Our customers' small fabrication shops weld brackets, frames and seat parts in cramped cells. They need a floor-standing six-axis arc welding robot, delivered with wire feeder, torch and collision protection. Today the 18 mm torch cable whips around the arm, catches on clamps and limits how far the torch can reach into a part. Operators want to program corners without thinking about that cable.

The robot works indoors in spatter and fume, two shifts a day. It must hold still when power fails. The drives and the welding supply stand in existing cabinets.

It must fit:
- floor plates with four M16 threads on a 264 mm square
- cabinet leads with a size 16 B plug (EN 175301-801) and M17 round plugs, 200 V drives
- a welding plug to EN 60974-12, size 70-95, and a 6 mm gas hose
- S200 wire spools to ISO 544, carried on the robot; 1.2 mm wire

| Target | Value |
|---|---|
| Volume | 800 a year |
| Payload, with torch and collision protection | 6 kg |
| Reach, base axis to wrist centre | 1,445 mm |
| Speeds, axis 1 to 6 | 240, 240, 220, 430, 430, 650 °/s |
| Base turn / torch bend / torch roll | ±150° / ±120° / ±300° |
| Load moment, axes 4 and 5 / axis 6 | 12 / 3.5 N m |
| Repeatability | ±0.08 mm |
| Mass with welding gear | at most 160 kg |
| Base on the floor, plugs off | at most 500 × 400 mm |
| Welding current | 350 A at 60 % duty |
| Cost to make, without cabinets | at most €11,000 |

The designer's answer:

## What the brief loads

The worst case for the shoulder is the arm stretched level. 12 N m at 6 kg puts the load's centre 0.2 m beyond the wrist centre. I estimate 20 kg for the lower arm, 26 kg for the elbow with drives and feeder, and 10.5 kg for forearm and wrist.

- J2: 9.81 × (20 × 0.28 + 26 × 0.65 + 10.5 × 1.05 + 6 × 1.48) = 416 N m
- J3: 9.81 × (26 × 0.1 + 10.5 × 0.5 + 6 × 0.93) = 132 N m

For reach, I take the shoulder 165 mm out, a 550 mm lower arm, and a forearm 700 mm long and 210 mm off the elbow: 165 + 550 + √(700² + 210²) = 1,446 mm.

## Where the torch cable goes

| Question | Chosen | Rejected, and why |
|---|---|---|
| Torch cable | through the J4 and J6 bores | Outside on a bracket: it still sweeps the clamps |
| Forearm | one beam on the right, open on the left | A fork: stiffer, but it encloses the cable and needs a second wrist bearing |
| Feeder | behind the elbow, its wire 7 mm below the J4 axis | On the base: the wire is pushed through a long conduit that bends at every joint |
| J5 and J6 motors | in the forearm, with belts | Behind the elbow: their drive tubes would fill the J4 bore |
| J6 reduction | belt, bevels and a hollow spur gear | A hollow strain-wave unit: the one at J4, with a 55 mm bore, is 147 mm across and weighs 3.95 kg; the J6 housing is 95 mm |

At J4 a still acetal liner keeps everything off the fast drive tube. Inside it, a guide with a 26 mm bore carries the torch cable, and the wrist motors' wires lie in the 10 mm ring around the guide. At J6 the cable has a 41 mm bore. A swivel at the torch keeps the torch's roll out of the cable.

## Six drives

All motors are 5,000 rpm servos with spring-applied brakes, because the arm must hold without power.

| Axis | Ratio | Motor at full speed, rpm | Rated, N m | Static need, N m |
|---|---|---|---|---|
| J1 | 118 | 4,733 | 454 | none on a level floor |
| J2 | 120 | 4,800 | 600 | 416 |
| J3 | 126 | 4,620 | 245 | 132 |
| J4 | 60 | 4,300 | 53 | 18, with the beam's own offset |
| J5 | 68.75 | 4,927 | 17 | 13, with the wrist's own weight |
| J6 | 40 | 4,602, with J5 also turning | 6 | 3.5 |

J1 to J3 use cycloidal reducers whose main bearings carry the joint, so no separate bearings are needed. J4 and J5 use strain-wave units with their own output bearings. The reducer limits J2, J3 and J5; the small bevel teeth limit J6.

J1's motor stands beside the axis and drives a hollow reducer, which leaves the centre for the harness in a steel pipe of 44 mm bore. A loop outside the turret would have to wrap round it through the whole turn.

## Lost motion at the wire

The J6 spur teeth are each thinned by 0.016 mm. The wire leaves the torch 63 mm off the J6 axis, so the play there is 0.032 / 32 × 63 = 0.063 mm, a large share of the ±0.08 mm target. The pinion's bearings therefore sit in an eccentric sleeve with 0.1 mm throw, turned until the tightest tooth just runs free.

J1's first gear pair keeps 0.2 mm of backlash: 0.2 / 80 / 32.54 × 1,445 = 0.11 mm at the wrist when the direction reverses. Repeatability is measured from one direction, which leaves this play out, but a seam that reverses J1 shows it. It stays open: the buyer must say what error is allowed there, or the pinion needs an adjustable centre distance.

## Castings that resist twist

The lower arm stands to one side of the elbow, so the load twists it. An open channel with 12 mm walls would be soft. A cast 7 mm deck closes it: for the 110 × 46 mm middle line at the arm's waist, 4A²/Σ(s/t) is more than 20 times the open channel's Σst³/3, before the loss at the access windows and core holes. The forearm's beam is closed in the same way wherever the wrist's swing allows.

Base, turret and lower arm are ductile iron, which is stiff and cheap and adds little moment there. From the elbow outward, every kilogram loads J2 and J3, so the castings are A356.

A round base flange would need to be 2 × (187 + 30) = 434 mm across to hold the floor bolts. Four separate feet keep the base 324 mm wide.

J1 ends on a replaceable 20 mm steel pin at 163 mm radius. At 1,135 N m peak it takes 7.0 kN about 7.3 mm above its hole, or some 65 MPa in bending. But at 240°/s the stretched arm, some 53 kg m² with its load, brings ½ × 53 × 4.19² = 465 J; over the 6 mm of the pin's polyurethane ring that is at least 77 kN, which bends the pin. Before release J1 needs a stop with a longer, damped stroke, worked out and tested for this energy plus what J1's motor and gears add, by their own spin and by driving on through the stroke; it may use up part of the range beyond ±150°. Rubber buffers end J2 and J3, one at each end of the range. J2's are too small: at 240°/s the stretched arm, some 37 kg m² about the shoulder with its load, brings ½ × 37 × 4.19² = 325 J; over the 13 mm down to the buffer's screw head that is at least 25 kN, or some 50 MPa on the rubber. Before release J2 too needs stops with a longer, damped stroke, and J3's buffers need the same sum; both must be tested with what motor, gears and gravity add.

## Materials and processes at 800 a year

| Pieces | Material | Process and what it asks |
|---|---|---|
| Base, turret, lower arm | ductile iron | sand cast with cores; draft, 3 mm stock on milled faces |
| Elbow, forearm, wrist housing, cast covers | A356 | sand cast; the three structural housings heat treated to T6 |
| J1 pinion, J6 pinion shaft and gear | 42CrMo4 | turned, hobbed; the thin J6 gear is cut last in pre-hardened steel, so no quench distorts it |
| Tool flange | stainless 303 | turned; bearing seat and seal tracks ground |
| Liners, guide | acetal | turned |
| Sheet covers, plates | steel, aluminium | laser cut; bends only where needed |
| Neck, tip holder, tip, nozzle | copper | bent, turned |
| Buffers, boot | rubber | compression moulded |

The cost aim settles the castings. Die-casting tools for housings this large are hard to recover at 800 a year, and milling from solid wastes most of the block. Motors, reducers, belts, bearings, feeder and collision sensor are bought.

## Current, wires and spatter

The welding current runs along the outside of the lower arm in its own 70 mm² cable, through the elbow's cable box to the feeder, then through the torch cable. The feeder stands on a phenolic block with blind inserts from both sides, so no screw joins it to the arm. A phenolic ring insulates the torch from the tool flange.

Outside the housings, the 200 V leads run in closed spatter-proof sleeves. Each motor has its own earth lead to a bar in the base's connector box.

## Building and servicing it

1. Join base, J1 reducer and turret; add the pipe from below.
2. Add the J2 reducer, the J1 and J2 motors and the lower arm.
3. Bolt on the elbow with its J3 drive, then fit the J4 unit, tension its belt, and add belt cover, liner and forearm.
4. Set the wrist's gears on the bench, and fit it with the J5 unit.
5. Fit the wrist motors and tension their belts by sliding the motor plates, then mount the feeder.
6. Draw in the harnesses, grease, set the encoders by reamed pin holes, and close the covers; the feeder's current cable is first screwed to the terminal in the elbow's box cover.
7. Add the spool holder, the torch and the other outer cables.

The encoder battery changes from outside. J1 to J3 have filling and drain plugs. The contact tip unscrews.

## Check against the brief

Four changes named here are not yet in the model: it still has J1's short pin stop, J2's small buffers and the iron castings at their full weight, and it lacks the wire's conduit.

| Target | Verdict |
|---|---|
| 800 a year | processes chosen for it; capacity to be tested |
| Payload 6 kg | static torque met on every axis; structure, bearings and acceleration to be tested |
| Reach | met, 1,446 mm |
| Speeds | motors fast enough, at most 4,927 of 5,000 rpm; the reducers at these speeds to be tested |
| Turn, bend, roll | met by the joints: ±165° (at least ±150° with J1's longer stop), ±135°, ±360°; cable life at the ends to be tested |
| Load moments | drive torque met: 18 of 53, 13 of 17, 3.5 of 6 N m |
| Repeatability | to be tested |
| Mass 160 kg | missed: estimated at 174 kg without cables and grease, to be weighed; the iron castings must lose at least 14 kg, and as much again as the cables, the grease, J1's and J2's longer stops and the wire's conduit add, with their stiffness worked out anew |
| Base 500 × 400 mm | met, about 430 × 324 mm |
| 350 A at 60 % | to be tested: 350 × √0.6 = 271 A of heating current; the welding terminals and the slip ring are rated at 400 A, but the cables and the torch need a heat run |
| Holding without power | brakes on all axes; to be tested |
| Spatter, two shifts | to be tested; the life of reducers, gears, belts and bearings at two shifts a day to be worked out |
| Torch cable off the clamps | led through J4 and J6; whether its open stretch beside the forearm stays clear in corners is to be tried on the customers' parts |
| Floor, plugs, gas, spool | sizes met: 18 mm holes on a 264 mm square for M16, 16 B and M17 sockets, a 70-95 welding socket to EN 60974-12, a union for 6 mm hose, a 50 mm seat for S200 spools and a 1.4 mm tip bore for 1.2 mm wire; the contact layouts of the cabinet leads must be asked of the buyer; the wire's way from spool to feeder missed: before release its conduit needs a length and guides, worked out and tried through the whole of J2's and J3's ranges, so that it neither pulls tight nor catches |
| €11,000 | not costed: before release it needs a sum from suppliers' quotes; sand castings, flat covers and bought drives serve it |

Other weak spots: the welding and torch cables bend and twist hard at the ends of the ranges, so their life needs a test. The slim gas nozzle has only 1 mm of copper outside its M14 thread; if it warps in the heat run, it needs a thicker wall. Three of the forearm's root screws need a short driver.

design.py (build123d, millimetres) builds the pieces and their assembly, and ends with product, the parts list, where each made piece names the folder of its shop programs. Its other words: bodies: what moves as one, the first standing still; joins: how the copies of a body hold; joints: a tree, each at 0 in the pose drawn; holds_by: the pair that keeps a setting, or hand, or load; couples: gears, screws, belts and cables; cables: drawn only; order: each copy with the way it comes from, and how far; show: about six seconds of the product at work; stands: false if it is held, hung or bolted down; mounted: what a wall, door or bench holds; bends: pressed aside as the other moves; yearly: how many are made in a year; spec: the ratings, loads, sizes and flows of such a product; drives: what moves each axis; tools: tool points with their payload; unit: two parts of one bought reducer or screw; harnesses: wires and cables with their ends, holds and runs, cut to length. Part 1 of 5:

FILE: design.py
"""Six-axis hollow-wrist arc welding robot: 6 kg payload, 1445 mm reach, with wire feeder, collision sensor and torch.

Each link is drawn about its own joint, with x forward, y to the robot's left and z up.
"""

import math
from collections import defaultdict, namedtuple
from contextlib import contextmanager
from functools import cache

from build123d import *


X, Y, Z = Vector(1, 0, 0), Vector(0, 1, 0), Vector(0, 0, 1)
CUT = Mode.SUBTRACT

# Machined features. "out" points from the metal toward the tool.
Holes = namedtuple("Holes", "name at out d depth kind through head pitch", defaults=("drill", False, None, None))  # head: counterbore above at
Seat = namedtuple("Seat", "name at out d high fit back", defaults=(False, 0))  # at: middle of its floor; back: the bore through which it is cut from behind
Flat = namedtuple("Flat", "name level out outline high")  # a milled face or window
Clip = namedtuple("Clip", "d at out toward sleeve", defaults=(None,))  # at: under its screw; toward: from the screw to the cable; sleeve: how far one stands off its middle
Nut = namedtuple("Nut", "flats high hole")
Gland = namedtuple("Gland", "flats high stud cable")
Gear = namedtuple("Gear", "module teeth shift backlash z0 z1")
Servo = namedtuple("Servo", "watts torque side flange body cap_d cap pilot pilot_h circle screw shaft shaft_l grams")
Cyclo = namedtuple("Cyclo", "ratio torque hub body od case0 length flange0 flange1 bore grams")
Wave = namedtuple("Wave", "ratio torque od flange circle body back front out_d out_z out_circle bore shaft hub hub_z grams")
Pulley = namedtuple("Pulley", "pitch teeth face bore flanged hub_d hub screw")


def polar(r, angle, about=(0, 0)):
    return about[0] + r * math.cos(math.radians(angle)), about[1] + r * math.sin(math.radians(angle))


def even(count, start=0):
    return [start + 360 * k / count for k in range(count)]


def circle(d, angles, about=(0, 0)):
    return [polar(d / 2, a, about) for a in angles]


def plane(axis, level):
    """The sketch plane across an axis; its coordinates are (y, z), (x, z) or (x, y)."""
    return Plane.YZ.offset(level) if axis.X else Plane.XZ.offset(-level) if axis.Y else Plane.XY.offset(level)


def on(axis, level, points):
    return [plane(axis, level).from_local_coords(p) for p in points]


def corners(*points):
    """An outline from corners (u, v, radius), anticlockwise. An outline is the list of circles that it wraps; hollow ones have a negative radius."""
    wraps = []
    for before, (u, v, r), after in zip(points[-1:] + points[:-1], points, points[1:] + points[:1]):
        a, b = (Vector(u, v) - Vector(before[:2])).normalized(), (Vector(after[:2]) - Vector(u, v)).normalized()
        r = math.copysign(r, a.cross(b).Z)
        centre = Vector(u, v) + Z.cross(a + b) * (r / (1 + a.dot(b)))
        wraps.append((centre.X, centre.Y, r))
    return wraps


def box(u0, u1, v0, v1, r=0):
    return corners((u0, v0, r), (u1, v0, r), (u1, v1, r), (u0, v1, r))


def grown(outline, by):
    return [(u, v, r + by) for u, v, r in outline]


def moved(outline, to, angle=0):
    return [(*polar(math.hypot(u, v), math.degrees(math.atan2(v, u)) + angle, to), *r) for u, v, *r in outline]


def pitch_radius(pulley):
    return pulley.teeth * pulley.pitch / (2 * math.pi)


def belt_centres(a, b, teeth):
    """The distance between two pulleys under a belt of so many teeth."""
    free = teeth * a.pitch - math.pi * (pitch_radius(a) + pitch_radius(b))
    return (free + math.sqrt(free**2 - 8 * (pitch_radius(a) - pitch_radius(b)) ** 2)) / 4


def clip_screws(clip):
    """Along x and z. A clamp round a sleeve has a screw on each side."""
    far = clip.at + clip.toward.normalized() * (clip.d + 2 * CLIP_REACH)
    return [(at.X, at.Z) for at in [clip.at] + [far] * (clip.sleeve is not None)]


def clip_seat(clip):
    return Holes("cable clip thread", [clip.at], clip.out, 5, 10, "tap", head=(18, 20))


def earth_seat(at, out):
    return Holes("earth thread", [at], out, 5, 10, "tap", head=(18, 20))


def dowel_seat(axis, level, at, d, about=(0, 0)):
    return Holes("dowel hole", on(axis, level, moved([at], about)), axis, d, DOWEL[d] / 2, "ream")


def pilot_of(hole, cuts):
    """The widest fit beside a dowel hole: it centres the reducer that the pin clocks."""
    return max((cut for cut in cuts if isinstance(cut, Seat) and cut.fit and cut.out == hole.out and (cut.at - hole.at[0]).length < cut.d), key=lambda cut: cut.d)


def zero_hole(axis, level, at, d, depth, through=False, head=None):
    """Takes a gauge's pin, by which the encoders are set: a joint's two holes line up at 0, J3's at -90 and J5's at 90"""
    return Holes("mastering hole", on(axis, level, [at]), axis, d, depth, "ream", through, head)


def key_seat(shaft, width, high, z, length):
    """A closed keyway that looks along +x."""
    return Flat("keyway", shaft / 2 + high - width, X, [(0, z + end * (length - width) / 2, width / 2) for end in (-1, 1)], width)


def grease_port(at, out, depth):
    return Holes("grease port", [at], out, 10, depth, "tap", True, (15, 3), 1)


def grease_drain(at, out, depth, d=5, start=0):
    """start: a long way is drilled on from this depth in its port."""
    return Holes("drain way", [at - out * start], out, d, depth - start), Holes("drain port", [at], out, 10, 14, "tap", pitch=1)


def lifting_threads(level, points):
    """For eye bolts DIN 580 M10, 170 kg each at 45 degrees, which are taken out once the robot stands"""
    return Holes("lifting threads", on(Z, level, points), Z, 10, 18, "tap", head=(EYE_BOSS + 2, STOCK + 1))


def gland_thread(size, at, out, depth):
    return Holes("gland thread", [at], out, size, depth, "tap", True, pitch=GLAND_PITCH)


PITCH = {2.5: 0.45, 3: 0.5, 4: 0.7, 5: 0.8, 6: 1, 8: 1.25, 10: 1.5}
CAP_HEAD = {2.5: (4.5, 2), 3: (5.5, 2.5), 4: (7, 3), 5: (8.5, 4), 6: (10, 5), 8: (13, 6), 10: (16, 8)}  # ISO 4762: head, key
BUTTON_HEAD = {3: (5.7, 2), 4: (7.6, 2.5), 5: (9.5, 3), 8: (14, 5)}  # ISO 7380: head, key
WELD_NUT = {5: Nut(10, 4, 7)}  # DIN 929
DOWEL = {3: 8, 4: 10, 6: 12, 8: 16}  # lengths of the diamond pins, and of the round dowels to ISO 2338
DIAMOND_LAND, DIAMOND_UNDER = {3: 0.6, 4: 0.8, 6: 1, 8: 1.6}, 0.03  # a diamond pin's head: the width of its two lands, and how far they are ground under size
DIAMOND_OVER = 0.02  # its shank's interference in the reamed hole, which keeps the relief turned as it was set
KEY = {6: (2, 0.8), 8: (2, 0.8), 11: (4, 1.5), 14: (5, 2), 16: (5, 2), 22: (6, 2.5), 50: (2, 0.8), 60: (3, 1.2)}  # DIN 6885, by shaft: width, height above the shaft; the thin tool flange and drive tube take small keys
WASHER = {4: (4.3, 9, 0.8), 5: (5.3, 9, 1), 8: (8.4, 15, 1.6)}  # ISO 7092; the M4 bridges a slot, and is the wider ISO 7089
GLAND, GLAND_PITCH = {16: Gland(18, 21, 6, 9.4), 20: Gland(24, 23, 6, 13.4)}, 1.5  # EN 62444; the seal is drawn closed on its cable
INSERT = {5: (8, 12), 6: (10, 8)}  # by the screw: outer thread of 1 mm pitch, length
EYE_BOSS = 26
KEY_PLAY, PIN_PLAY = 0.3, 0.02
DRAFT = 1.5
STOCK = 3  # on cast faces that are machined
LEAD_IN = 0.5
SEAT_686, SEAT_6812, JOURNAL_686, JOURNAL_6812 = 13.005, 78.01, 6.006, 60.01  # H6 and k5: only the turning ring is tight
DRILL_POINT = 140
CORD, GROOVE_W, GROOVE_DEPTH, THIN_CORD = 2, 2.8, 1.5, 1.5  # O-rings
CASE_END_GAP = 0.1

# ---- Axes
SHOULDER = (165, 430)
LOWER_ARM = 550
ELBOW_OFFSET = 210
FOREARM = 700
FLANGE = 115
RANGE = {"j1": (-165, 165), "j2": (-90, 150), "j3": (-175, 90), "j4": (-180, 180), "j5": (-135, 135), "j6": (-360, 360)}  # 0: stretched upright
POSE = {"j1": 33, "j2": 0, "j3": -90, "j4": 0, "j5": 88, "j6": 0}
SPEED = {"j1": 240, "j2": 240, "j3": 220, "j4": 430, "j5": 430, "j6": 650}
OVERTRAVEL = 2  # from the software limit to the buffer

# ---- Servo motors, each with a 24 V spring brake and an absolute encoder
MOTOR = {
    1: Servo(1500, 4.8, 130, 12, 92, 84, 92, 110, 6, 145, 8, 22, 32, 7200),
    2: Servo(2000, 6.4, 130, 12, 112, 88, 62, 110, 6, 145, 8, 22, 32, 8400),
    3: Servo(1000, 3.2, 80, 8, 96, 58, 38, 70, 3, 90, 6, 16, 32, 3500),
    4: Servo(400, 1.27, 60, 8, 98, 46, 56, 50, 3, 70, 4, 14, 30, 1700),
    5: Servo(200, 0.64, 60, 8, 62, 54, 34, 50, 3, 70, 4, 11, 28, 1200),
    6: Servo(100, 0.32, 40, 8, 62, 38, 34, 30, 2.5, 46, 3, 8, 25, 620),
}
MOTOR_SOCKETS = {  # mouth and its way out: power with brake, then encoder
    1: [((-5, 86, 74), X), ((-5, 66, 150), X)],
    2: [((0, 96, 94), -X), ((0, 86, 152), -X)],
    3: [((16, 54, 82), X), ((16, 43, 122), X)],
    4: [((-12, 42, 100), -Z), ((12, 42, 100), -Z)],
    5: [((-4, -12, 98), Z), ((10, 10, 98), Z)],
    6: [((0, -7, 98), Z), ((0, 7, 98), Z)],
}
MOTOR_PLATE_T = 3
MOTOR_PLATE = {60: box(-44, 44, -31, 31, 13), 40: box(-34, 34, -21, 21, 6)}  # by the motor's side
MOTOR_PLATE_SLOTS = {60: [(u, v) for u in (-38, 38) for v in (-13, 13)], 40: [(u, v) for u in (-28, 28) for v in (-13, 13)]}
BELT_TRAVEL = 3

# ---- Reducers
CYCLO = {
    1: Cyclo(32.54, 490, 150, 182, 222, 8, 66, 26, 48, 57, 14600),
    2: Cyclo(120, 600, 130, 160, 190, 10, 60, 30, 50, 38, 8900),
    3: Cyclo(126, 245, 94, 113, 133, 12, 58, 32, 46, 28, 3800),
}
CENTRE_GEAR_SEAT, CENTRE_GEAR_FLOAT = Seat("centre gear's lower bearing", Z * (CYCLO[1].length - 14), Z, 68, 13, True), 0.3  # in the J1 carrier
CASE_BOLTS = {
    1: circle(204, even(8, 37.5)),
    2: circle(175, [18, 9, 0, -9, -18, -34, -56, -79, -101, -124, -146, -162, -171, 180, 124, 101, 79]),
    3: circle(123, [0, 22.5, 45, 67.5, 90, 112.5, 135, -67.5, -90, -112.5, -135, -157.5]),
}
CARRIER_BOLTS = {1: circle(118, even(9)), 2: circle(86, even(12)), 3: circle(54, even(9))}
CASE_SCREW, CARRIER_SCREW = {1: 10, 2: 6, 3: 5}, {1: 10, 2: 10, 3: 8}
CASE_DOWEL = {1: (polar(102, 60), 8), 2: (polar(87.5, 90), 6), 3: (polar(61.5, -101), 4)}  # place and size: one diamond pin clocks each link on its reducer
CARRIER_DOWEL = {1: (polar(59, 20), 8), 2: (polar(49, 15), 8), 3: (polar(32, 20), 6)}
J2_ZERO, J3_ZERO = (polar(87.5, 135), 6), ((0, -76), 6)
CASE_RING, CARRIER_RING = {1: 173, 2: 145, 3: 102}, {1: 90, 2: 112, 3: 76}  # O-ring bores; J1's lies inside its bolts, whose holes lead outside
WAVE = {
    4: Wave(50, 54, 147, 11, 132, 115, 32.5, 21, 97, 25, 72, 55, 63, 78, 39.5, 3950),
    5: Wave(50, 17, 90, 6, 84, 73, 10, 8, 64, 12, 54, 21, 32, 32, 15, 780),
}
WAVE_BOLTS = {4: circle(WAVE[4].circle, even(12, 15)), 5: circle(WAVE[5].circle, even(12, 15))}
WAVE_OUT_BOLTS = {4: circle(WAVE[4].out_circle, even(12, 15)), 5: circle(WAVE[5].out_circle, even(2) + even(4, 45))}
WAVE_SCREW, WAVE_OUT_SCREW = {4: 5, 5: 3}, {4: 5, 5: 4}
WAVE_INPUT_BOLTS, WAVE_INPUT_SCREW, INPUT_THREAD = {4: circle(71, even(6)), 5: circle(26.5, even(6))}, {4: 3, 5: 3}, 6.5
J5_RING, J5_DOWEL_ANGLE, J5_ZERO = 40, 22.5, (polar(WAVE[5].circle / 2, 180), 3)
WAVE_DOWEL = {4: (polar(WAVE[4].circle / 2, 0), 4), 5: (polar(WAVE[5].circle / 2, 0), 3)}
WAVE_OUT_DOWEL = {4: (polar(WAVE[4].out_circle / 2, 0), 4), 5: (polar(WAVE[5].out_circle / 2, J5_DOWEL_ANGLE), 3)}

# ---- Gears, pulleys and belts
J1_WHEEL, J1_PINION = Gear(2, 80, 0, 0.1, 70, 82), Gear(2, 22, 0, 0.1, 0, 14)
J6_WHEEL, J6_PINION = Gear(0.8, 80, -0.3, 0.016, 6, 14), Gear(0.8, 15, 0.3, 0.016, 0, 10)  # the thin wheel is cut last, in steel of 30 HRC, so that no quench draws it out of round
BEVEL_MODULE, BEVEL_TEETH, BEVEL_FACE, BEVEL_BACKLASH = 0.8, (15, 30), 4, 0.01
PULLEY = {
    "J4 motor": Pulley(5, 40, 11, 14, True, 26, 8, 4),
    "J4 input": Pulley(5, 48, 13, 60, False, 70, 8, 4),
    "J5 motor": Pulley(3, 32, 7, 11, True, 22, 8, 3),
    "J5 input": Pulley(3, 44, 9, 18, False, 0, 0, 0),
    "J6 motor": Pulley(3, 16, 7, 8, True, 16, 7, 3),
    "J6 input": Pulley(3, 60, 9, 6, False, 8, 1, 3),
}
BELT_TEETH, BELT_WIDTH = {4: 96, 5: 282, 6: 230}, {4: 9, 5: 6, 6: 6}
BELT_FORM = {3: (0.38, 0.8, 1.15), 5: (0.57, 1.15, 2.05)}  # HTD 3M and 5M: land under the pitch line, back over it, tooth height
BELT_ANGLE = {4: -46, 5: 166.2, 6: 160.5}  # from the joint's axis to the motor
INPUT_PULLEY_ANGLE = {4: 0, 5: 0, 6: 180 - POSE["j5"] - BELT_ANGLE[6]}
BELT_PLANE = {4: 63, 5: -79.5, 6: -89.5}
J5_PULLEY_WEB = (-2.5, 1.5)  # from the belt's middle; it is bolted to the reducer's input shaft
BELT_CENTRES = {j: belt_centres(PULLEY[f"J{j} motor"], PULLEY[f"J{j} input"], BELT_TEETH[j]) for j in BELT_TEETH}
J4_AXIS = (0, ELBOW_OFFSET)
J1_MOTOR_ANGLE = 195
MOTOR_AT = {
    1: polar(J1_WHEEL.module * (J1_WHEEL.teeth + J1_PINION.teeth) / 2, J1_MOTOR_ANGLE),
    4: polar(BELT_CENTRES[4], BELT_ANGLE[4], J4_AXIS),
    5: polar(BELT_CENTRES[5], BELT_ANGLE[5]),
    6: polar(BELT_CENTRES[6], BELT_ANGLE[6]),
}
MOTOR_WINDOW = {j: moved(grown(box(-MOTOR[j].side / 2, MOTOR[j].side / 2, -MOTOR[j].side / 2, MOTOR[j].side / 2, 5), 2), MOTOR_AT[j], BELT_ANGLE[j] if j == 4 else 0) for j in BELT_TEETH}
MOTOR_PLATE_BOLTS = {j: moved(MOTOR_PLATE_SLOTS[MOTOR[j].side], MOTOR_AT[j], BELT_ANGLE[j] if j == 4 else 0) for j in BELT_TEETH}

# ---- Cable clips
CLIP_BAND, CLIP_WALL, CLIP_TAB, CLIP_REACH = 12, 2, 1.6, 9
HOSE_D, HOSE_SPACER, BOX_SPACER, LUG_T, EARTH_LUG_T, LOCK_WASHER_T = 14, 12, 30, 2, 0.8, 0.6
WRAP_D, WRAP_L = 18, 36  # rubber sleeves round the welding cable
PLATE_T = 2.5  # black covers

# ---- Base
BASE_R, BASE_H, FOOT_H = 147, 146, 28
FOOT_HOLES = [(132, 132), (-132, 132), (-132, -132), (132, -132)]  # for M16 floor bolts
FEET = [wrap for hole, a in zip(FOOT_HOLES, even(4, 90)) for wrap in ((*hole, 30), (*polar(332, a), -200))]
J1_Z, SHELF_UNDER = 72, 52  # the J1 carrier's face, and the shelf under it
BASE_DRUM = [(0, -STOCK), (BASE_R, -STOCK), (BASE_R - 2.5, BASE_H, 2), (0, BASE_H)]
BASE_WELL = [(0, 75), (70, 75), (71, 79), (84, 79), (86, 68, 4), (134, 68, 8), (136, BASE_H + 1), (0, BASE_H + 1)]
BASE_ROOM = [(0, -STOCK - 1), (132, -STOCK - 1), (130, 54, 10), (73, 54, 3), (70, 49), (22, 49), (22, 80), (0, 80)]
BASE_REAR = -235
BASE_BOX, BASE_BOX_H = box(BASE_REAR - STOCK, -100, -78, 78, 8), 124  # connector box
BASE_BOX_ROOM, BASE_PASSAGE = box(-64, 64, 10, 114, 16), box(-50, 50, 10, 50, 10)
STOP_R, STOP_Z, STOP_PIN, STOP_RING = 163, 134, (20, 45), (32, 11.5)  # J1's stop: a soft steel pin that can be driven out, in a polyurethane ring
STOP_HOLE = Holes("stop pin hole", [Vector(-STOP_R, 0, STOP_Z)], Z, STOP_PIN[0], 33, "ream", head=(34, 3))
J1_ZERO = ((-143, 62), 8)
CONNECTOR_PLATE = box(-73, 73, 2, 121, 6)
CONNECTOR_PLATE_BOLTS = [(y, z) for y in (-66, 66) for z in (9, 113)]
PANEL_T, POWER_AT, SIGNAL_AT, FEED_AT, GAS_AT, CELL_AT = 4, (-14.5, 36), (54, 36), (54, 66), (31, 70), (42, 96)
POWER_BODY, POWER_BOLTS = box(-40.5, 40.5, -17, 17, 2), [(u, v) for u in (-51.5, 51.5) for v in (-16, 16)]  # size 16 B to EN 175301-801
SIGNAL_BODY, SIGNAL_BOLTS = 17, [(u, v) for u in (-8, 8) for v in (-8, 8)]  # M17 flange socket
GAS_THREAD, CELL_THREAD, CELL_CAP_THREAD, CELL = 14, 20, 16, (14.5, 50.5)  # threads of 1 mm pitch; an IEC ER14505 cell, changed from outside
CELL_SPRING = 4  # fitted length
CELL_FLOOR = -1 - CELL[1] - CELL_SPRING
TONGUE_Z = 13  # it carries the earth bar and the harness's first clip, which come out with the connector plate
TONGUE = corners((BASE_REAR, -14, 0), (-126, -14, 5), (-126, 28, 5), (-156, 28, 5), (-156, 47, 3), (BASE_REAR, 47, 0))
BAR_AT, BAR_WAYS, BAR_PITCH, BAR_FOOT, BAR_WIRE_Z, BAR_HALF = (-195, 40), 9, 6, 7, 3.5, 5  # one protective conductor a way
BAR_BOLTS, BAR_HOLES = [(-33, 0), (33, 0)], [BAR_PITCH * (k - (BAR_WAYS - 1) / 2) for k in range(BAR_WAYS)]
SOCKET_EARTH = (-36, 0, -15)  # the screw terminal of the power socket's earth contact, which makes first and breaks last
BOARD, BOARD_T, BOARD_AT, BOARD_STANDOFF = box(-38, 38, -25, 25, 4), 1.6, (-20, 83), 10
BOARD_HOLES = [(u, v) for u in (-33, 33) for v in (-20, 20)]
ENCODER_NETS = {j: ["+5V", "GND", f"SD{j}_P", f"SD{j}_N", "VBAT", "GND", "SCREEN"] for j in MOTOR}
ENCODER_PLUGS = {"J1": (1, 2, 3, 4), "J3": (5, 6)}  # on the board, with the axes that each serves
SIGNAL_PINS = [net for nets in ENCODER_NETS.values() for net in nets[2:4]] + ["+5V", "GND"] * 2 + ["SCREEN"]
PIPE_D, PIPE_BOLTS = 50, circle(70, even(3, 0))
BASE_COVER_R, BASE_COVER_T, BASE_COVER_Z, BASE_COVER_BOLTS = 142, 2, 4.5, circle(275, even(4, 45))  # the harness's slack for J1 lies on it
J1_PIPE = [(25, -5), (41.5, -5), (42, -4.5), (42, 0), (24.98, 0), (24.98, 118), (24, 121), (22.8, 121), (22, 120), (22, -2)]
PIPE_HOLES = Holes("flange holes", on(Z, -5, PIPE_BOLTS), -Z, 5.5, 5, through=True)
BASE_CLIP = Clip(20, Vector(-135, 19, TONGUE_Z + PANEL_T), Z, -Y)
BASE_EARTH = earth_seat(Vector(-158, -32, 78), -X)
SUMP_D, SUMP_Z, SUMP_HOLE_R, DRAIN_ANGLE, DRAIN_Z, DRAIN_D = 86, J1_Z - 3, 37.5, 100, 62, 8.5  # J1's grease goes in at the turret, down through the reducer and out between two carrier bolts
DRAIN_OUT = Vector(*polar(1, DRAIN_ANGLE))
J1_DRAIN = grease_drain(DRAIN_OUT * BASE_R + Z * DRAIN_Z, DRAIN_OUT, BASE_R - SUMP_HOLE_R, DRAIN_D, 12)
BASE_BOLTS = Holes("J1 carrier bolts", on(Z, SHELF_UNDER, CARRIER_BOLTS[1]), -Z, 11, J1_Z - SHELF_UNDER, through=True)
FLOOR_BOLTS = Holes("floor bolt holes", on(Z, 0, FOOT_HOLES), -Z, 18, FOOT_H, through=True)
BASE_CUTS = [
    Flat("floor face", 0, -Z, box(-290, 215, -215, 215, 40), STOCK + 1),
    Seat("bolt face", Z * SHELF_UNDER, -Z, 146, 4),
    BASE_BOLTS,
    Seat("pipe O-ring recess", Z * (SHELF_UNDER + GROOVE_DEPTH), -Z, PIPE_D + 2 * GROOVE_W, GROOVE_DEPTH),
    Holes("pipe threads", on(Z, SHELF_UNDER, PIPE_BOLTS), -Z, 5, 10, "tap"),
    Holes("floor dowels", on(Z, 0, [(110, 110), (-110, -110)]), -Z, 12, 14, "ream"),
    Seat("cover recess", Z * BASE_COVER_Z, -Z, 2 * BASE_COVER_R + 1, BASE_COVER_Z),
    Holes("cover threads", on(Z, BASE_COVER_Z, BASE_COVER_BOLTS), -Z, 4, 9, "tap"),
    Seat("boss face", Z * (J1_Z + 5), Z, 174, 3),
    Seat("J1 carrier pilot", Z * J1_Z, Z, CYCLO[1].hub, 5, True),
    Seat("grease sump", Z * SUMP_Z, Z, SUMP_D, J1_Z - SUMP_Z),
    Seat("pipe bore", Z * (SHELF_UNDER - 1), Z, PIPE_D, SUMP_Z - SHELF_UNDER + 1, True),
    Holes("sump hole", [DRAIN_OUT * SUMP_HOLE_R + Z * SUMP_Z], Z, 10, SUMP_Z - DRAIN_Z + 5),
    dowel_seat(Z, J1_Z, *CARRIER_DOWEL[1]),
    zero_hole(Z, BASE_BOX_H, *J1_ZERO, 12),
    STOP_HOLE,
    Holes("knock-out hole", [STOP_HOLE.at[0] - Z * STOP_HOLE.depth], Z, 8, 10, through=True),
    FLOOR_BOLTS,
    *[Seat("spot face", at, Z, 34, 3) for at in on(Z, FOOT_H - 2, FOOT_HOLES)],
    Flat("connector face", BASE_REAR, -X, box(-125, 125, -50, 175, 40), STOCK + 1),
    Holes("connector plate threads", on(X, BASE_REAR, CONNECTOR_PLATE_BOLTS), -X, 5, 10, "tap"),
    BASE_EARTH,
    *[Seat("room for a socket screw", at, -X, 7, 2) for at in on(X, BASE_REAR + 2, moved(POWER_BOLTS[:2], POWER_AT))],
]

# ---- Turret
DISC_R, DISC_Z0, DISC_Z1, J1_MOTOR_Z = 172, 150, 172, 174
J1_CASE_Z, GEAR_ROOF = J1_Z + CYCLO[1].flange1, 156
TURRET_DISC = [(22, 153), (80, 153, 4), (87, J1_CASE_Z - STOCK), (114, J1_CASE_Z - STOCK), (115, 132, 3), (131, 132, 3), (132, DISC_Z0), (DISC_R, DISC_Z0, 2), (DISC_R - 0.5, 166, 3), (164, 167), (161, DISC_Z1, 3), (22, DISC_Z1)]
J2_Y, J2_MOTOR_Y, COLUMN_Y0, BUTTRESS_Y, DRUM_R = 2, 34, -26, 80, 101
COLUMN = [(54, 168, 10), (140, 168, 10), (206, 279, -52), (*SHOULDER, DRUM_R), (124, 310, 80)]
GUSSET = corners((125, 182, 5), (146, 182, 5), (226, 362, 5), (125, 362, 5))
BUTTRESS = corners((46, 165, 5), (130, 165, 5), (138, 272, 20), (203, 332, 6), (186, 352, 6), (60, 352, 14), (46, 300, 40))
COLUMN_ROOM = corners((62, 186, 12), (124, 186, 12), (128, 280, 20), (160, 322, 10), (66, 322, 12))
COLUMN_EYE, COLUMN_EYE_D, PIPE_WAY = (79, 225), 22, 54
MOTOR_PAD = box(-67, 67, -67, 67, 20)
DUCT_Y = -155
DUCT = corners((-78, 164, 10), (88, 164, 12), (154, 206, 25), (161, 244, 25), (136, 275, 25), (88, 282, 60), (-40, 267, 30), (-80, 246, 12))
DUCT_ROOM = corners((-70, 182, 12), (100, 182, 12), (146, 211, 18), (153, 242, 18), (132, 267, 18), (88, 274, 50), (-38, 259, 22), (-72, 241, 8))
DUCT_PLAN = corners((-90, -165, 2), (175, -165, 2), (175, -20, 2), (92, -20, 2), (92, -62, 12), (-27, -62, 6), (-27, -98, 12), (-90, -98, 2))
DUCT_MOUTH = corners((-18, 182, 10), (112, 182, 14), (112, 268, 10), (-18, 256, 10))
DUCT_NOSE = corners((99, 183, 8), (145, 212, 18), (152, 242, 18), (131, 266, 18), (99, 270, 8))
DUCT_OUTLET, SLEEVE_HOLE = (103, -118), 44
DUCT_BOLTS = [(-69, 238), (-68, 186), (104, 188), (148, 232), (50, 268)]
BUFFER_X, BUFFER_Y, BUFFER_Z, BUFFER_H = 57, -68, (137, 449), 26
REAR_BUFFERS = [Vector(-123, -92, BUFFER_Z[0]), Vector(-71.5, -95, 328)]  # they meet the turret's duct and the elbow's cable box
BUFFER, BUFFER_FLOOR, BUFFER_BUSH = box(-12, 12, -13, 13, 4), 6, (5.4, 1.5)
J2_STOP = Pos(SHOULDER[0], 0, SHOULDER[1]) * Rot(0, RANGE["j2"][1] + OVERTRAVEL, 0) * Pos(BUFFER_X + BUFFER_H, BUFFER_Y, BUFFER_Z[0])
STOP_PAD = corners((-24, -13, 21), (44, -13, 4), (44, 31, 4), (-24, 31, 21))
LUG_HALF = polar(STOP_R, RANGE["j1"][1] + OVERTRAVEL)[1] - STOP_RING[0] / 2
TURRET_LUG = box(150, 170, -LUG_HALF, LUG_HALF, 3)
DRUM_PAD = moved(box(-9, 9, -24, -6, 3), (SHOULDER[0], 0))
TURRET_EYES = lifting_threads(DISC_Z1 + 11, [(54, 144), (-102, -114)])  # two legs of the sling; the third goes to the elbow
STAND_Y, STAND_BOLTS = 120, [(-88, 90), (-52, 90)]
DUCT_CLIP = Clip(16, Vector(22, -50, 202), Z, Vector(0.8, 0.6, 0))
OUTLET_CLIP = Clip(16, Vector(120, -109, 256), -Y, -X)
COLUMN_CLIP = Clip(15, Vector(55, BUTTRESS_Y + 2, 262), Y, -X)
TURRET_BOLTS = Holes("J2 carrier bolts", on(Y, 16, moved(CARRIER_BOLTS[2], SHOULDER)), Y, 11, 16 - J2_Y, through=True)
J1_GREASE = grease_port(Vector(-50, 54, DISC_Z1 - 1), Z, DISC_Z1 - 1 - GEAR_ROOF)  # over the centre gear's rim
J2_AT = Vector(SHOULDER[0], 0, SHOULDER[1])
J2_DRAIN = grease_drain(J2_AT + Vector(-104, 19, 0), -X, 105 - MOTOR[2].pilot / 2)
TURRET_CUTS = [
    Seat("J1 case face", Z * J1_CASE_Z, -Z, 250, STOCK + 1),
    Seat("J1 case pilot", Z * (J1_Z + CYCLO[1].length + CASE_END_GAP), -Z, CYCLO[1].body, CYCLO[1].length - CYCLO[1].flange1 + CASE_END_GAP, True),
    Seat("gear chamber", Z * GEAR_ROOF, -Z, 168, 20),
    Seat("centre gear bearing seat", Z * (GEAR_ROOF + 9), -Z, SEAT_6812, 9, True),
    Seat("room for its inner ring", Z * (GEAR_ROOF + 9.5), -Z, 73, 0.5),
    Seat("seal seat", Z * (GEAR_ROOF + 14.5), -Z, 62, 5, True),
    Seat("pipe way", Z * (J1_MOTOR_Z + STOCK + 1), -Z, PIPE_WAY, 10),
    Holes("J1 case threads", on(Z, J1_CASE_Z, CASE_BOLTS[1]), -Z, 10, 16, "tap"),
    dowel_seat(-Z, J1_CASE_Z, *CASE_DOWEL[1]),
    zero_hole(-Z, DISC_Z0, *J1_ZERO, DISC_Z1 - DISC_Z0 + 1, True),
    Flat("J1 motor face", J1_MOTOR_Z, Z, moved(grown(MOTOR_PAD, 1), MOTOR_AT[1]), STOCK + 1),
    Seat("J1 motor pilot", Vector(*MOTOR_AT[1], J1_MOTOR_Z - 7), Z, MOTOR[1].pilot, 7, True),
    Seat("pinion pocket", Vector(*MOTOR_AT[1], 139.5), Z, 52, 29),
    Holes("J1 motor threads", on(Z, J1_MOTOR_Z, circle(MOTOR[1].circle, even(4, 45), MOTOR_AT[1])), Z, 8, 12, "tap"),
    Flat("spool stand face", J1_MOTOR_Z, Z, box(-116, -24, 63, 132, 12), STOCK + 1),
    Holes("spool stand threads", on(Z, J1_MOTOR_Z, STAND_BOLTS), Z, 8, 16, "tap"),
    J1_GREASE,
    TURRET_EYES,
    clip_seat(DUCT_CLIP),
    Flat("duct face", DUCT_Y, -Y, box(-110, 195, DISC_Z1 + 1, 315, 12), STOCK + 1),
    Holes("duct cover threads", on(Y, DUCT_Y, DUCT_BOLTS), -Y, 5, 10, "tap"),
    clip_seat(OUTLET_CLIP),
    Seat("room for the J2 case", J2_AT + Y * (J2_Y - 8), -Y, CYCLO[2].body + 4, 22),
    Seat("J2 carrier pilot", J2_AT + Y * J2_Y, -Y, CYCLO[2].hub, 8, True),
    dowel_seat(-Y, J2_Y, *CARRIER_DOWEL[2], SHOULDER),
    zero_hole(-Y, COLUMN_Y0, *moved([J2_ZERO[0]], SHOULDER), J2_ZERO[1], 10),
    Flat("J2 motor face", J2_MOTOR_Y, Y, moved(grown(MOTOR_PAD, 2), SHOULDER), STOCK + 1),
    Seat("J2 motor pilot", J2_AT + Y * 16, Y, MOTOR[2].pilot, J2_MOTOR_Y - 16, True),
    Seat("input gear way", J2_AT + Y * (J2_Y - 1), Y, 46, 16),
    TURRET_BOLTS,
    Holes("J2 motor threads", on(Y, J2_MOTOR_Y, circle(MOTOR[2].circle, even(4, 45), SHOULDER)), Y, 8, 16, "tap"),
    clip_seat(COLUMN_CLIP),
]
GUARD_END, GUARD_R, GUARD_W, GUARD_T = (-118, 198), 26, 40, 2.5
GUARD_LEGS = ((5, 100), (24, 82))  # slope and length: lower, upper
DUCT_COVER = [(*GUARD_END, GUARD_R + 5), *corners((-118, 166, 0), (-70, 175, 30), (103, 175, 6), (154, 206, 25), (161, 244, 25), (136, 275, 25), (88, 282, 60), (-40, 267, 30), (-130, 226, 0))[1:-1]]
TERMINAL_AT, TERMINAL_BOLTS = (22, 200), [(22, -8), (22, 8)]
DUCT_HOSE_CLIP = Clip(HOSE_D, Vector(38, DUCT_Y - PLATE_T - HOSE_SPACER, 256), -Y, -X)
SPOOL_AT, HOOD_R, HOOD_W, HOOD_T, HOOD_ARC, STAND_T = (-70, 352), 165, 100, 1.5, 160, 6
STAND_W, STAND_FOOT = 64, 44
SPINDLE_SHOULDER, BRAKE_DISC_T, BRAKE_SPRING = 57, 5, (2, 26, 18, 26)  # wire, outside, fitted and free length: it presses on any S200 spool to ISO 544, 52 to 55 wide
SPINDLE_END = SPINDLE_SHOULDER + BRAKE_DISC_T + BRAKE_SPRING[2]
SPINDLE = [(0, 0), (19.5, 0), (20, 0.5), (20, SPINDLE_SHOULDER - 1), (19.5, SPINDLE_SHOULDER), (10, SPINDLE_SHOULDER), (10, SPINDLE_END - 0.5), (9.5, SPINDLE_END), (0, SPINDLE_END)]
SPOOL_SLEEVE = [(20.5, 0), (39, 0), (39, 6), (25, 6), (25, SPINDLE_SHOULDER - 3), (23, SPINDLE_SHOULDER - 0.5), (19.96, SPINDLE_SHOULDER - 0.5), (19.96, 0.5)]  # insulates a 200 mm spool to ISO 544; spool and conduit are not fitted
BRAKE_DISC = [(10.15, 0), (38, 0), (39, 1), (39, BRAKE_DISC_T), (10.15, BRAKE_DISC_T)]
BRAKE_PIN, BRAKE_PIN_L = dowel_seat(Z, SPINDLE_SHOULDER, (15.5, 0), 4), 12  # it still stands in the disc on the widest spool
BRAKE_PIN_HOLE = Holes("pin hole", [Vector(BRAKE_PIN.at[0].X, 0, BRAKE_DISC_T)], Z, 4.3, BRAKE_DISC_T, through=True)
KNOB_THREAD = Holes("knob thread", [Z * SPINDLE_END], Z, 10, 23, "tap")
SPINDLE_BOLTS = circle(26, even(3, 90))
SPINDLE_THREADS = Holes("stand threads", on(Z, 0, SPINDLE_BOLTS), -Z, 6, 12, "tap")
CONDUIT_POST, CONDUIT_AT = [(0, 0), (11.5, 0), (12, 0.5), (12, 45), (11, 46), (0, 46)], (-135, 32)  # the wire's conduit to the feeder screws into it
CONDUIT_POST_CUTS = [Holes("stand thread", [Z * 0], -Z, 6, 21, "tap"), Holes("conduit thread", [Vector(12, 0, 33.5)], X, 10, 24, "tap", True, pitch=1)]

# ---- Lower arm
ARM_OUTER, ARM_WALL = -137, 12
J2_HUB_R, J2_HUB_Y, J3_HUB_R, J3_HUB_Y = 97, (-68, J2_Y - CYCLO[2].flange1), 69, (-72, -50)
ARM_SIDE = corners((-66, -40, 16), (56, -40, 16), (50, 120, 400), (50, 470, 200), (56, 580, 16), (-44, 590, 20), (-102, 470, 140), (-102, 70, 120))
ARM_FRONT = corners((-62, -42, 0), (-52, -42, 0), (-54, 80, 120), (-79, 150, 160), (-81, 440, 200), (-55, 520, 60), (-53, 592, 0), (-63, 592, 0), (ARM_OUTER - STOCK, 484, 110), (ARM_OUTER - STOCK, 76, 120))
ARM_CHANNEL_SIDE = corners((-48, -60, 12), (45, -60, 12), (38, 120, 400), (38, 470, 200), (46, 620, 12), (-16, 620, 12), (-90, 467, 128), (-90, 72, 108))
ARM_CHANNEL_FRONT = corners((-150, -70, 0), (-66, -70, 0), (-66, 78, 130), (-91, 148, 170), (-93, 442, 210), (-67, 522, 50), (-67, 630, 0), (-150, 630, 0))
ARM_WAIST, ARM_WAIST_Y = corners((-135, 195, 5), (-74, 262, 30), (-74, 362, 30), (-135, 525, 5)), -119  # room for the elbow's cable box when J3 folds back
ARM_RELIEF, ARM_RELIEF_Y = [(-103, 468, 22)], -76  # the corner of the elbow's stop block passes here when J3 folds back
J3_HUB_PADS = [moved(box(60, J3_HUB_R + 3, -6, 6, 2), (0, LOWER_ARM), angle) for angle in (12, -14)]
ARM_COVER = corners((-98, 104, 5), (38, 118, 5), (38, 436, 5), (-98, 450, 5))
ARM_COVER_BOLTS = [(31, 128), (31, 277), (31, 426), (-88, 118), (-88, 277), (-88, 438)]
ARM_DECK, ARM_DECK_T = corners((-95, 106, 0), (43, 120, 0), (43, 434, 0), (-95, 448, 0)), 7  # under the cover it closes the channel to a box, against twist
ARM_WINDOWS = [box(-54, 24, 134, 174, 12), box(-64, -6, 394, 428, 12)]  # over the clips and the earth screw
BUFFER_BOSS_EDGE = 2 * STOCK  # half of this cast round is left beside the milled face
ARM_RIB = box(-88, -81, 402, 440, 3)
ARM_CLIPS = [Clip(16, Vector(-9, -106, 150), -Y, -X), Clip(16, Vector(-22, -106, 410), -Y, -X)]
ARM_EARTH = earth_seat(Vector(12, -106, 160), -Y)
ARM_HOSE_CLIPS = [Clip(WRAP_D, Vector(x, ARM_OUTER - PLATE_T - HOSE_SPACER, z), -Y, -X, sleeve) for x, z, sleeve in ((-8, 146, -11), (-18, 418, 11))]
J2_HUB_BOLTS = Holes("J2 case bolts", on(Y, -61, CASE_BOLTS[2]), -Y, 6.6, 13, through=True, head=(11, 30))
J3_HUB_BOLTS = Holes("J3 case bolts", on(Y, -66, moved(CASE_BOLTS[3], (0, LOWER_ARM))), -Y, 5.5, 16, through=True, head=(9.5, 46))
ARM_GREASE = [grease_port(Vector(0, -74, -45), -Y, 14), grease_port(Vector(0, -78, LOWER_ARM + 34), -Y, 14)]
FIXTURE_HOLES = Holes("fixture holes", on(Y, -93, [(x, z) for x in (-46, 14) for z in (215, 345)]), -Y, 7, 14, through=True)  # they hold the arm on the mill
ARM_CORE_HOLE = 20  # in the deck, over each of them
BUFFER_THREADS = [Holes("buffer threads", on(X, BUFFER_X, [(BUFFER_Y, z) for z in BUFFER_Z]), X, 6, 12, "tap"), Holes("rear buffer threads", REAR_BUFFERS, -X, 6, 12, "tap")]
ARM_CUTS = [
    Flat("cover face", ARM_OUTER, -Y, box(-150, 100, 30, 530, 40), STOCK + 1),
    Holes("cover threads", on(Y, ARM_OUTER, ARM_COVER_BOLTS), -Y, 5, 10, "tap"),
    Holes("sleeve tab thread", [Vector(44.5, -125, 493)], -Y, 4, 8, "tap", head=(6, 12)),
    *map(clip_seat, ARM_CLIPS),
    ARM_EARTH,
    J2_HUB_BOLTS,
    J3_HUB_BOLTS,
    *ARM_GREASE,
    Seat("J2 hub face", Y * J2_HUB_Y[1], Y, 2 * J2_HUB_R + 8, STOCK + 1),
    Seat("J2 case pilot", Y * (-58 - CASE_END_GAP), Y, CYCLO[2].body, 10 + CASE_END_GAP, True),
    Seat("J2 grease room", Y * -60, Y, 134, 3),
    dowel_seat(Y, J2_HUB_Y[1], *CASE_DOWEL[2]),
    zero_hole(Y, J2_HUB_Y[1], *J2_ZERO, 24, True),
    Seat("J3 hub face", Vector(0, J3_HUB_Y[1], LOWER_ARM), Y, 2 * J3_HUB_R + 8, STOCK + 1),
    Seat("J3 case pilot", Vector(0, -62 - CASE_END_GAP, LOWER_ARM), Y, CYCLO[3].body, 12 + CASE_END_GAP, True),
    Seat("J3 grease room", Vector(0, -64, LOWER_ARM), Y, 96, 3),
    dowel_seat(Y, J3_HUB_Y[1], *CASE_DOWEL[3], (0, LOWER_ARM)),
    zero_hole(Y, -73, *moved([J3_ZERO[0]], (0, LOWER_ARM)), J3_ZERO[1], 14, True, (10, 8)),
    *[Flat("buffer face", BUFFER_Y - 17, Y, box(BUFFER_X, BUFFER_X + 24, z - 28, z + 28, 11), 40) for z in BUFFER_Z],
    *[Flat("rear buffer face", at.Y - 17, Y, box(at.X - 24, at.X, at.Z - 28, at.Z + 28, 11), 45) for at in REAR_BUFFERS],
]

# ---- Elbow
J3_Y, J3_MOTOR_Y, STRUT_Y, J3_BOSS_R = -4, 33, 34, 67
STRUT = [(0, 0, J3_BOSS_R), *corners((48, -47, 0), (194, 108, 6), (198, 170, 6), (110, 170, 6), (106, 83, 14), (-30, 97, 12), (-64, 20, 0))[1:-1]]
STRUT_LEFT = [(0, 0, 55), *grown(STRUT, -1)[1:]]
J3_MOTOR_PAD = 106  # stock for the face on which the motor seals; it is milled away
STRUT_POCKETS = [corners((80, 6, 7), (134, 64, 7), (58, 64, 7)), corners((134, 76, 5), (150, 76, 5), (184, 112, 5), (134, 112, 5))]
BARREL_R, BARREL_REAR, BARREL_FRONT, J4_X = 83, 78, 265, 245
BARREL = [(31, 90), (BARREL_R - 2, 90, 3), (BARREL_R, BARREL_FRONT + STOCK, 4), (72, BARREL_FRONT + STOCK), (71, J4_X + STOCK), (54, J4_X + STOCK), (54, 209), (31, 209)]
BARREL_ROOM = corners((-54, 164, 10), (0, 122, 60), (54, 156, 60), (88, 210, 60), (54, 264, 60), (0, 298, 60), (-47, 261, 10))
BARREL_FLAT = -77.5  # the lower arm passes it when J3 is folded back
BELT_CASE = [(*J4_AXIS, 60), (*MOTOR_AT[4], 58)]
BELT_COVER_X = 39
BELT_COVER_BOLTS = [*circle(108, [BELT_ANGLE[4] + a for a in (90, 180, 270)], J4_AXIS), *circle(104, [BELT_ANGLE[4] + a for a in (-80, 0, 80)], MOTOR_AT[4])]
LINER_BOLTS, LINER_D, LINER_FLANGE_R, LINER_FLANGE_T = circle(80, even(3, 75)), 52.5, 36, 4
J4_LINER = [(27.5, -LINER_FLANGE_T), (LINER_FLANGE_R - 0.5, -LINER_FLANGE_T), (LINER_FLANGE_R, 0.5 - LINER_FLANGE_T), (LINER_FLANGE_R, 0), (LINER_D / 2, 0), (LINER_D / 2, 235), (25.75, 236), (25, 236), (24.75, 235), (24.75, 2),
            (25.5, -1.5)]  # keeps the wrist's harness off the drive tube
GUIDE_D, GUIDE_SEAT, GUIDE_BORE, GUIDE_WEB, GUIDE_ENDS = 29, 28, 26, (6.5, 10.5), (-256, 30)  # the torch cable runs inside the guide, the wrist's harness in the ring round it
TORCH_GUIDE = [(13.3, GUIDE_ENDS[0]), (GUIDE_SEAT / 2, GUIDE_ENDS[0]), (GUIDE_SEAT / 2, -246), (GUIDE_D / 2, -246), (GUIDE_D / 2, GUIDE_WEB[0]), (GUIDE_SEAT / 2 + 0.04, GUIDE_WEB[0]), (GUIDE_SEAT / 2 + 0.04, GUIDE_WEB[1]),
               (13.95, GUIDE_WEB[1] + 1), (13.95, GUIDE_ENDS[1]), (13.3, GUIDE_ENDS[1]), (GUIDE_BORE / 2, GUIDE_ENDS[1] - 2), (GUIDE_BORE / 2, GUIDE_ENDS[0] + 2)]
LINER_BUSH_D, LINER_BUSH_COLLAR, WIRE_ANGLE, WIRE_R = 59, 63, 62, 19.5  # it carries liner and guide, and takes the harness round with the forearm
LINER_BUSH = [(27.2, 0), (LINER_BUSH_COLLAR / 2 - 0.1, 0), (LINER_BUSH_COLLAR / 2 - 0.1, 1.9), (LINER_BUSH_D / 2 + 0.02, 1.9), (LINER_BUSH_D / 2 + 0.02, GUIDE_WEB[1] - 0.5), (29, GUIDE_WEB[1]), (GUIDE_SEAT / 2, GUIDE_WEB[1]),
              (GUIDE_SEAT / 2, GUIDE_WEB[0]), (LINER_D / 2 + 0.2, GUIDE_WEB[0]), (LINER_D / 2 + 0.2, 0.8)]
BUSH_WINDOW = Flat("harness window", GUIDE_WEB[0] - 0.5, Z, box(6, 26, -9, 9, 4), 5)
CAP_R, CAP_H, CAP_WALL = 44.5, 24, 7  # it seats on the belt cover, and nips the liner's flange in a recess
LINER_CAP = [(GUIDE_SEAT / 2 + 0.2, -CAP_H), (CAP_R - 0.5, -CAP_H), (CAP_R, 0.5 - CAP_H), (CAP_R, 0), (LINER_FLANGE_R + 0.1, 0), (LINER_FLANGE_R + 0.1, 0.03 - LINER_FLANGE_T), (33, 0.03 - LINER_FLANGE_T), (33, CAP_WALL - CAP_H),
             (GUIDE_SEAT / 2 + 0.4, CAP_WALL - CAP_H), (GUIDE_SEAT / 2 + 0.2, CAP_WALL - CAP_H - 0.5)]
CAP_HOLES = Holes("cap bolts", on(Z, -CAP_H, LINER_BOLTS), -Z, 4.5, CAP_H, through=True)
CAP_GLAND = gland_thread(16, Vector(*polar(24.8, 135), -CAP_H), -Z, CAP_WALL)
J4_TUBE = [(27.5, -157), (29.5, -157), (29.98, -156), (29.98, -120), (JOURNAL_6812 / 2, -119.5), (JOURNAL_6812 / 2, -109.5), (32, -109.5), (32, -5), (41.5, -5), (42, -4.5), (42, 3.5), (41.5, 4), (39.5, 4), (WAVE[4].hub / 2 + 0.02, 3.5),
           (WAVE[4].hub / 2 + 0.02, 0), (27, 0), (27, -156.5)]
TUBE_HOLES = Holes("input bolts", on(Z, 0, WAVE_INPUT_BOLTS[4]), Z, 3.4, 5, through=True)
TUBE_KEY = key_seat(60, *KEY[60], -149.5, 10)
SPACER_BORE, SPACER_D = 60.1, 2 * J4_TUBE[6][0]  # between the pulley and the bearing's inner ring, which it keeps on its shoulder
SPACER_L = J4_X - WAVE[4].hub_z + J4_TUBE[4][1] - BELT_PLANE[4] - PULLEY["J4 input"].face / 2
BEARING_SPACER = [(SPACER_BORE / 2 + 0.3, -SPACER_L), (SPACER_D / 2 - 0.3, -SPACER_L), (SPACER_D / 2, 0.3 - SPACER_L), (SPACER_D / 2, -0.3), (SPACER_D / 2 - 0.3, 0), (SPACER_BORE / 2 + 0.3, 0), (SPACER_BORE / 2, -0.3),
                  (SPACER_BORE / 2, 0.3 - SPACER_L)]

BOX_Y, BOX_FLOOR = -112, -62
CABLE_BOX = corners((105, 118, 12), (215, 118, 22), (215, 277, 10), (105, 277, 10))
BOX_BOLTS = [(113, 150), (204, 130), (207, 269), (113, 269)]
BOX_INLET, BOX_INLET_WAY = Vector(139, -89, 121), Vector(0.6, 0, 0.8)
BOX_OUTLET = box(-84, -49, 160, 200, 8)
BOX_GLAND = gland_thread(20, Vector(86, -64, 251), -X, 9)  # takes the feeder cable's weight off its terminal
GLAND_WAY = Holes("feeder cable way", BOX_GLAND.at, -X, 17, 28, through=True, head=(29, 12))
TERMINAL_WELL = box(112, 149, 238, 264, 8)
BOX_CLIP = Clip(16, Vector(170.6, -79, 134.8), -Y, Vector(-0.8, 0, 0.6))
REAR_CLIP = Clip(16, Vector(83.5, -52, 155), -Y, Z)
WRIST_CLIP = Clip(10, Vector(84.5, -59, 205), -Y, -Z)
ELBOW_EYE = lifting_threads(284, [(234, -52)])
BOX_HOSE_CLIP = Clip(WRAP_D, Vector(184, BOX_Y - PLATE_T - BOX_SPACER, 140), -Y, Vector(-0.9, 0, 0.45), 0)
FEED_THROUGH_AT, FEED_THROUGH_ANGLE, FEED_THROUGH_BOLTS = (135, 251), -50, [(8, 20), (13, -18)]
J3_STOP = Rot(0, RANGE["j3"][0] - POSE["j3"] - OVERTRAVEL, 0) * Pos(BUFFER_X + BUFFER_H, BUFFER_Y, BUFFER_Z[1] - LOWER_ARM)
J3_STOP_THREAD = Holes("stop block thread", [Vector(112, BUFFER_Y - 3, 92)], -Y, 5, 12, "tap", head=(11, 4))
BOX_ANVIL = box(108, 121, 201, 236, 4)  # behind the place that the arm's rear buffer meets
BRACKET_Z, BRACKET_T, BRACKET_X, BRACKET_HALF, BRACKET_LEG = 99, 4, (-322, 32), 45, 27
BRACKET_BOLTS = [(x, y) for x in (-22, 18) for y in (-18, 18)]
BRACKET_CLIP = Clip(10, Vector(-66, 22, BRACKET_Z + BRACKET_T), Z, X)
FEEDER_X, FEEDER_PAD_T = -262, 16
FEEDER_Z = BRACKET_Z + BRACKET_T + FEEDER_PAD_T
FEEDER_PAD, FEEDER_BOLTS, PAD_BOLTS = (-58, 70, -32, 38), [(-48, -22), (58, -22), (-48, 28)], [(x, y) for x in (-26, 36) for y in (-20, 24)]
FEEDER_FOOT = grown(box(*FEEDER_PAD, 7), -2)
PAD_THREADS = [Holes("insert threads", on(Z, level, points), out, INSERT[6][0], INSERT[6][1] + 0.5, "tap", pitch=1)  # blind: each screw clamps metal to its insert, and none reaches from the live feeder to the bracket
               for level, points, out in ((0, FEEDER_BOLTS, Z), (-FEEDER_PAD_T, PAD_BOLTS, -Z))]
WIRE_Z, FEEDER_ROLLS, FEEDER_OUTLET = 84, (-38, 38), 170
FEEDER_AXLES = [(x, WIRE_Z - 23.5) for x in FEEDER_ROLLS]
FEEDER_CLIP = Clip(HOSE_D, Vector(0, -12 - HOSE_SPACER, WIRE_Z + 7), -Y, Z)
FEEDER_CLIP_THREAD = Holes("clip thread", [FEEDER_CLIP.at + Y * HOSE_SPACER], -Y, 5, 8, "tap")
FEEDER_STUD = Holes("current terminal", [Vector(119, 0, WIRE_Z + 21)], Z, 8, 14, "tap")
BRACKET_NUT = (BRACKET_CLIP.at.X, BRACKET_CLIP.at.Y)
BRACKET_HOLES = [(BRACKET_BOLTS, 9), (moved(PAD_BOLTS, (FEEDER_X, 0)), 6.6)]
BRACKET_CUTS = [Holes("weld nut hole", on(Z, BRACKET_T, [BRACKET_NUT]), Z, WELD_NUT[5].hole, BRACKET_T, through=True)]
ELBOW_BOLTS = Holes("J3 carrier bolts", on(Y, 12, CARRIER_BOLTS[3]), Y, 9, 12 - J3_Y, through=True)
J3_DRAIN = grease_drain(Vector(-63, 17, 0), -X, 64 - MOTOR[3].pilot / 2)
J4_AT = Z * ELBOW_OFFSET
J4_ZERO = zero_hole(Y, BARREL_R, (BARREL_FRONT - 8, ELBOW_OFFSET), 4, 9, True)
ELBOW_CUTS = [
    Flat("cable box face", BOX_Y, -Y, grown(CABLE_BOX, 40), STOCK + 1),
    Holes("box cover threads", on(Y, BOX_Y, BOX_BOLTS), -Y, 5, 10, "tap"),
    clip_seat(BOX_CLIP),
    clip_seat(REAR_CLIP),
    clip_seat(WRIST_CLIP),
    Seat("room for the J3 case", Y * (J3_Y - 10), -Y, CYCLO[3].body + 4, 22),
    Seat("J3 carrier pilot", Y * J3_Y, -Y, CYCLO[3].hub, 10, True),
    dowel_seat(-Y, J3_Y, *CARRIER_DOWEL[3]),
    zero_hole(-Y, 1 - STRUT_Y, *J3_ZERO, 10),
    J3_STOP_THREAD,
    Seat("J3 motor face", Y * J3_MOTOR_Y, Y, 112, STOCK + 1),
    Seat("J3 motor pilot", Y * 12, Y, MOTOR[3].pilot, J3_MOTOR_Y - 12, True),
    Seat("input gear way", Y * (J3_Y - 1), Y, 34, 18),
    ELBOW_BOLTS,
    Holes("J3 motor threads", on(Y, J3_MOTOR_Y, circle(MOTOR[3].circle, even(4, 45))), Y, 6, 14, "tap"),
    Flat("belt case face", BARREL_REAR, -X, grown(BELT_CASE, 2), STOCK + 1),
    Seat("drive tube spot face", J4_AT + X * (BARREL_REAR + 6), -X, 90, STOCK + 7),
    Seat("drive tube bearing seat", J4_AT + X * 100, -X, SEAT_6812, 94 - BARREL_REAR, True),  # the outer ring floats in it
    Holes("belt cover threads", on(X, BARREL_REAR, BELT_COVER_BOLTS), -X, 4, 9.5, "tap"),
    Holes("motor plate threads", on(X, BARREL_REAR, MOTOR_PLATE_BOLTS[4]), -X, 4, 9.5, "tap"),
    GLAND_WAY,
    BOX_GLAND,
    Seat("barrel end", J4_AT + X * BARREL_FRONT, X, 2 * BARREL_R + 12, STOCK + 1),
    Seat("J4 flange seat", J4_AT + X * J4_X, X, WAVE[4].od + 3, 21),
    Seat("J4 pilot", J4_AT + X * 208, X, WAVE[4].body, J4_X - 208, True),
    Holes("J4 flange threads", on(X, J4_X, moved(WAVE_BOLTS[4], J4_AXIS)), X, 5, 11, "tap"),
    dowel_seat(X, J4_X, *WAVE_DOWEL[4], J4_AXIS),
    Flat("feeder bracket face", BRACKET_Z, Z, box(-50, 44, -46, 46, 12), STOCK + 1),
    Holes("feeder bracket threads", on(Z, BRACKET_Z, BRACKET_BOLTS), Z, 8, 16, "tap"),
    ELBOW_EYE,
]

# ---- Forearm, about the wrist centre
ROOT_X = J4_X + WAVE[4].out_z - FOREARM
RIM_Y, MOTOR_WALL_Y, TRAY_Y, BEAM_Y, LID_Y, J5_Y = -76, -66, -72, -54, 68, -62
WRIST_R = 51
BEAM, DOME = ([(0, 0, WRIST_R), *corners((15, 46, 0), (-217, 130, 30), (rear, 130, 20), (rear, 27, 20), (-327, 27, 30), (-10, -48, 0))[1:-1]] for rear in (-416, -398))
BEAM_BOX, BEAM_BOX_Y = corners((-92, -24, 10), (-70, 0, 10), (-184, 114, 30), (-217, 126, 30), (-345, 126, 10), (-345, 30, 10)), -20  # closes the beam against twist, clear of the wrist's swing
BEAM_BOX_ROOM, BEAM_BOX_WALL = corners((-108, -13, 10), (-92, 12, 10), (-187, 107.5, 24), (-227, 121, 10), (-227, 46, 22), (-294, 46, 7), (-294, 27, 7)), 6  # it runs on under the motor housing
BEAM_BOX_FLOOR = TRAY_Y + 7
CORE_HOLES, CORE_HOLE_D = [(-122, 14), (-204, 34), (-200, 90), (-248, 31.5)], 20  # for the prints of its core
HUMP = corners((-426, 46, 20), (-234, 46, 20), (-234, 130, 20), (-426, 130, 20))
LID_BOLTS, LID_T = [(-415, 57), (-415, 119), (-245, 57), (-245, 119), (-318, 53), (-318, 123)], 2
MOTOR_BAY = box(-402, -233, 54, 120.5, 12)
ROOT_FLANGE = [(0, -6), (81, -6), (80, 10, 5), (0, 10)]
ROOT_BLOCK = corners((-62, -76, 16), (0, -86, 120), (62, -76, 16), (66, 50, 10), (-62, 50, 10))
ROOT_NOSE = [(0, 20), (60, 20), (53, 60, 8), (0, 60)]
ROOT_WEB = corners((-58, 12, 4), (44, 12, 4), (64, 44, 4), (64, 58, 4), (-58, 58, 4))  # ties the nose to the cheek and the motor housing
ROOT_ROOM = [(0, -8), (26.5, -8), (26.5, 11.5), (42, 11.5), (43, 62), (0, 62)]
ROOT_PLUGS = [(-48, -62), (48, -62)]
ROOT_RIBS = [box(x - 4, x + 4, -64, -44, 3) for x in (-414, -404)]
ROOT_THREADS = Holes("cable support threads", on(X, ROOT_X + 48, ROOT_PLUGS), X, 6, 12, "tap")
CHEEK = corners((-432, -42, 10), (-322, -38, 70), (-246, 22, 10), (-250, 52, 10), (-432, 46, 10))
CHEEK_Y, CHEEK_WINDOW = -65, box(-391, -337, -12, 4, 5)
WINDOW_COVER = corners((-404, -17, 3), (-326, -17, 3), (-318, 9, 3), (-404, 9, 3))
WINDOW_BOLTS, WINDOW_T = [(-398, -4), (-329, -4)], 1.5
MARK_PLATE = corners((-420, -33, 1), (-402, -33, 1), (-402, -23, 1), (-411, -23, 1), (-411, 20, 1), (-420, 20, 5))
WIRE_HOLE, WIRE_HOLE_WAY, WIRE_BUSH = Vector(-389, 27, 45), Vector(0, 0.45, 0.9), (18, 24.6, 23)
HUMP_CLIP = Clip(10, Vector(-404, 33, 72), Y, X)
COVER_BOLTS = [polar(55, -12), (-82, 77.5), (-191, 115.5), (-406, 120), (-406, 37), (-241, 11.5), (-116, -18.5)]
COVER_EAR = [(*polar(44, -42), 6), (*COVER_BOLTS[0], 6), (*polar(44, 4), 6)]
COVER_LIP, COVER_H, COVER_STEP, COVER_WALL, COVER_SLOPE = 5, 26, 4, 4, 20
COVER_CROWN, SCALLOP_D = (-327, 72, 120), 17
COVER_BOSSES, COVER_BOSS_D = COVER_BOLTS[3:5], 9  # cast under the two screws behind the dome, and spot-faced with the other seats
FOREARM_BOLTS = Holes("J4 output bolts", on(X, ROOT_X, WAVE_OUT_BOLTS[4]), -X, 5.5, 10, through=True)
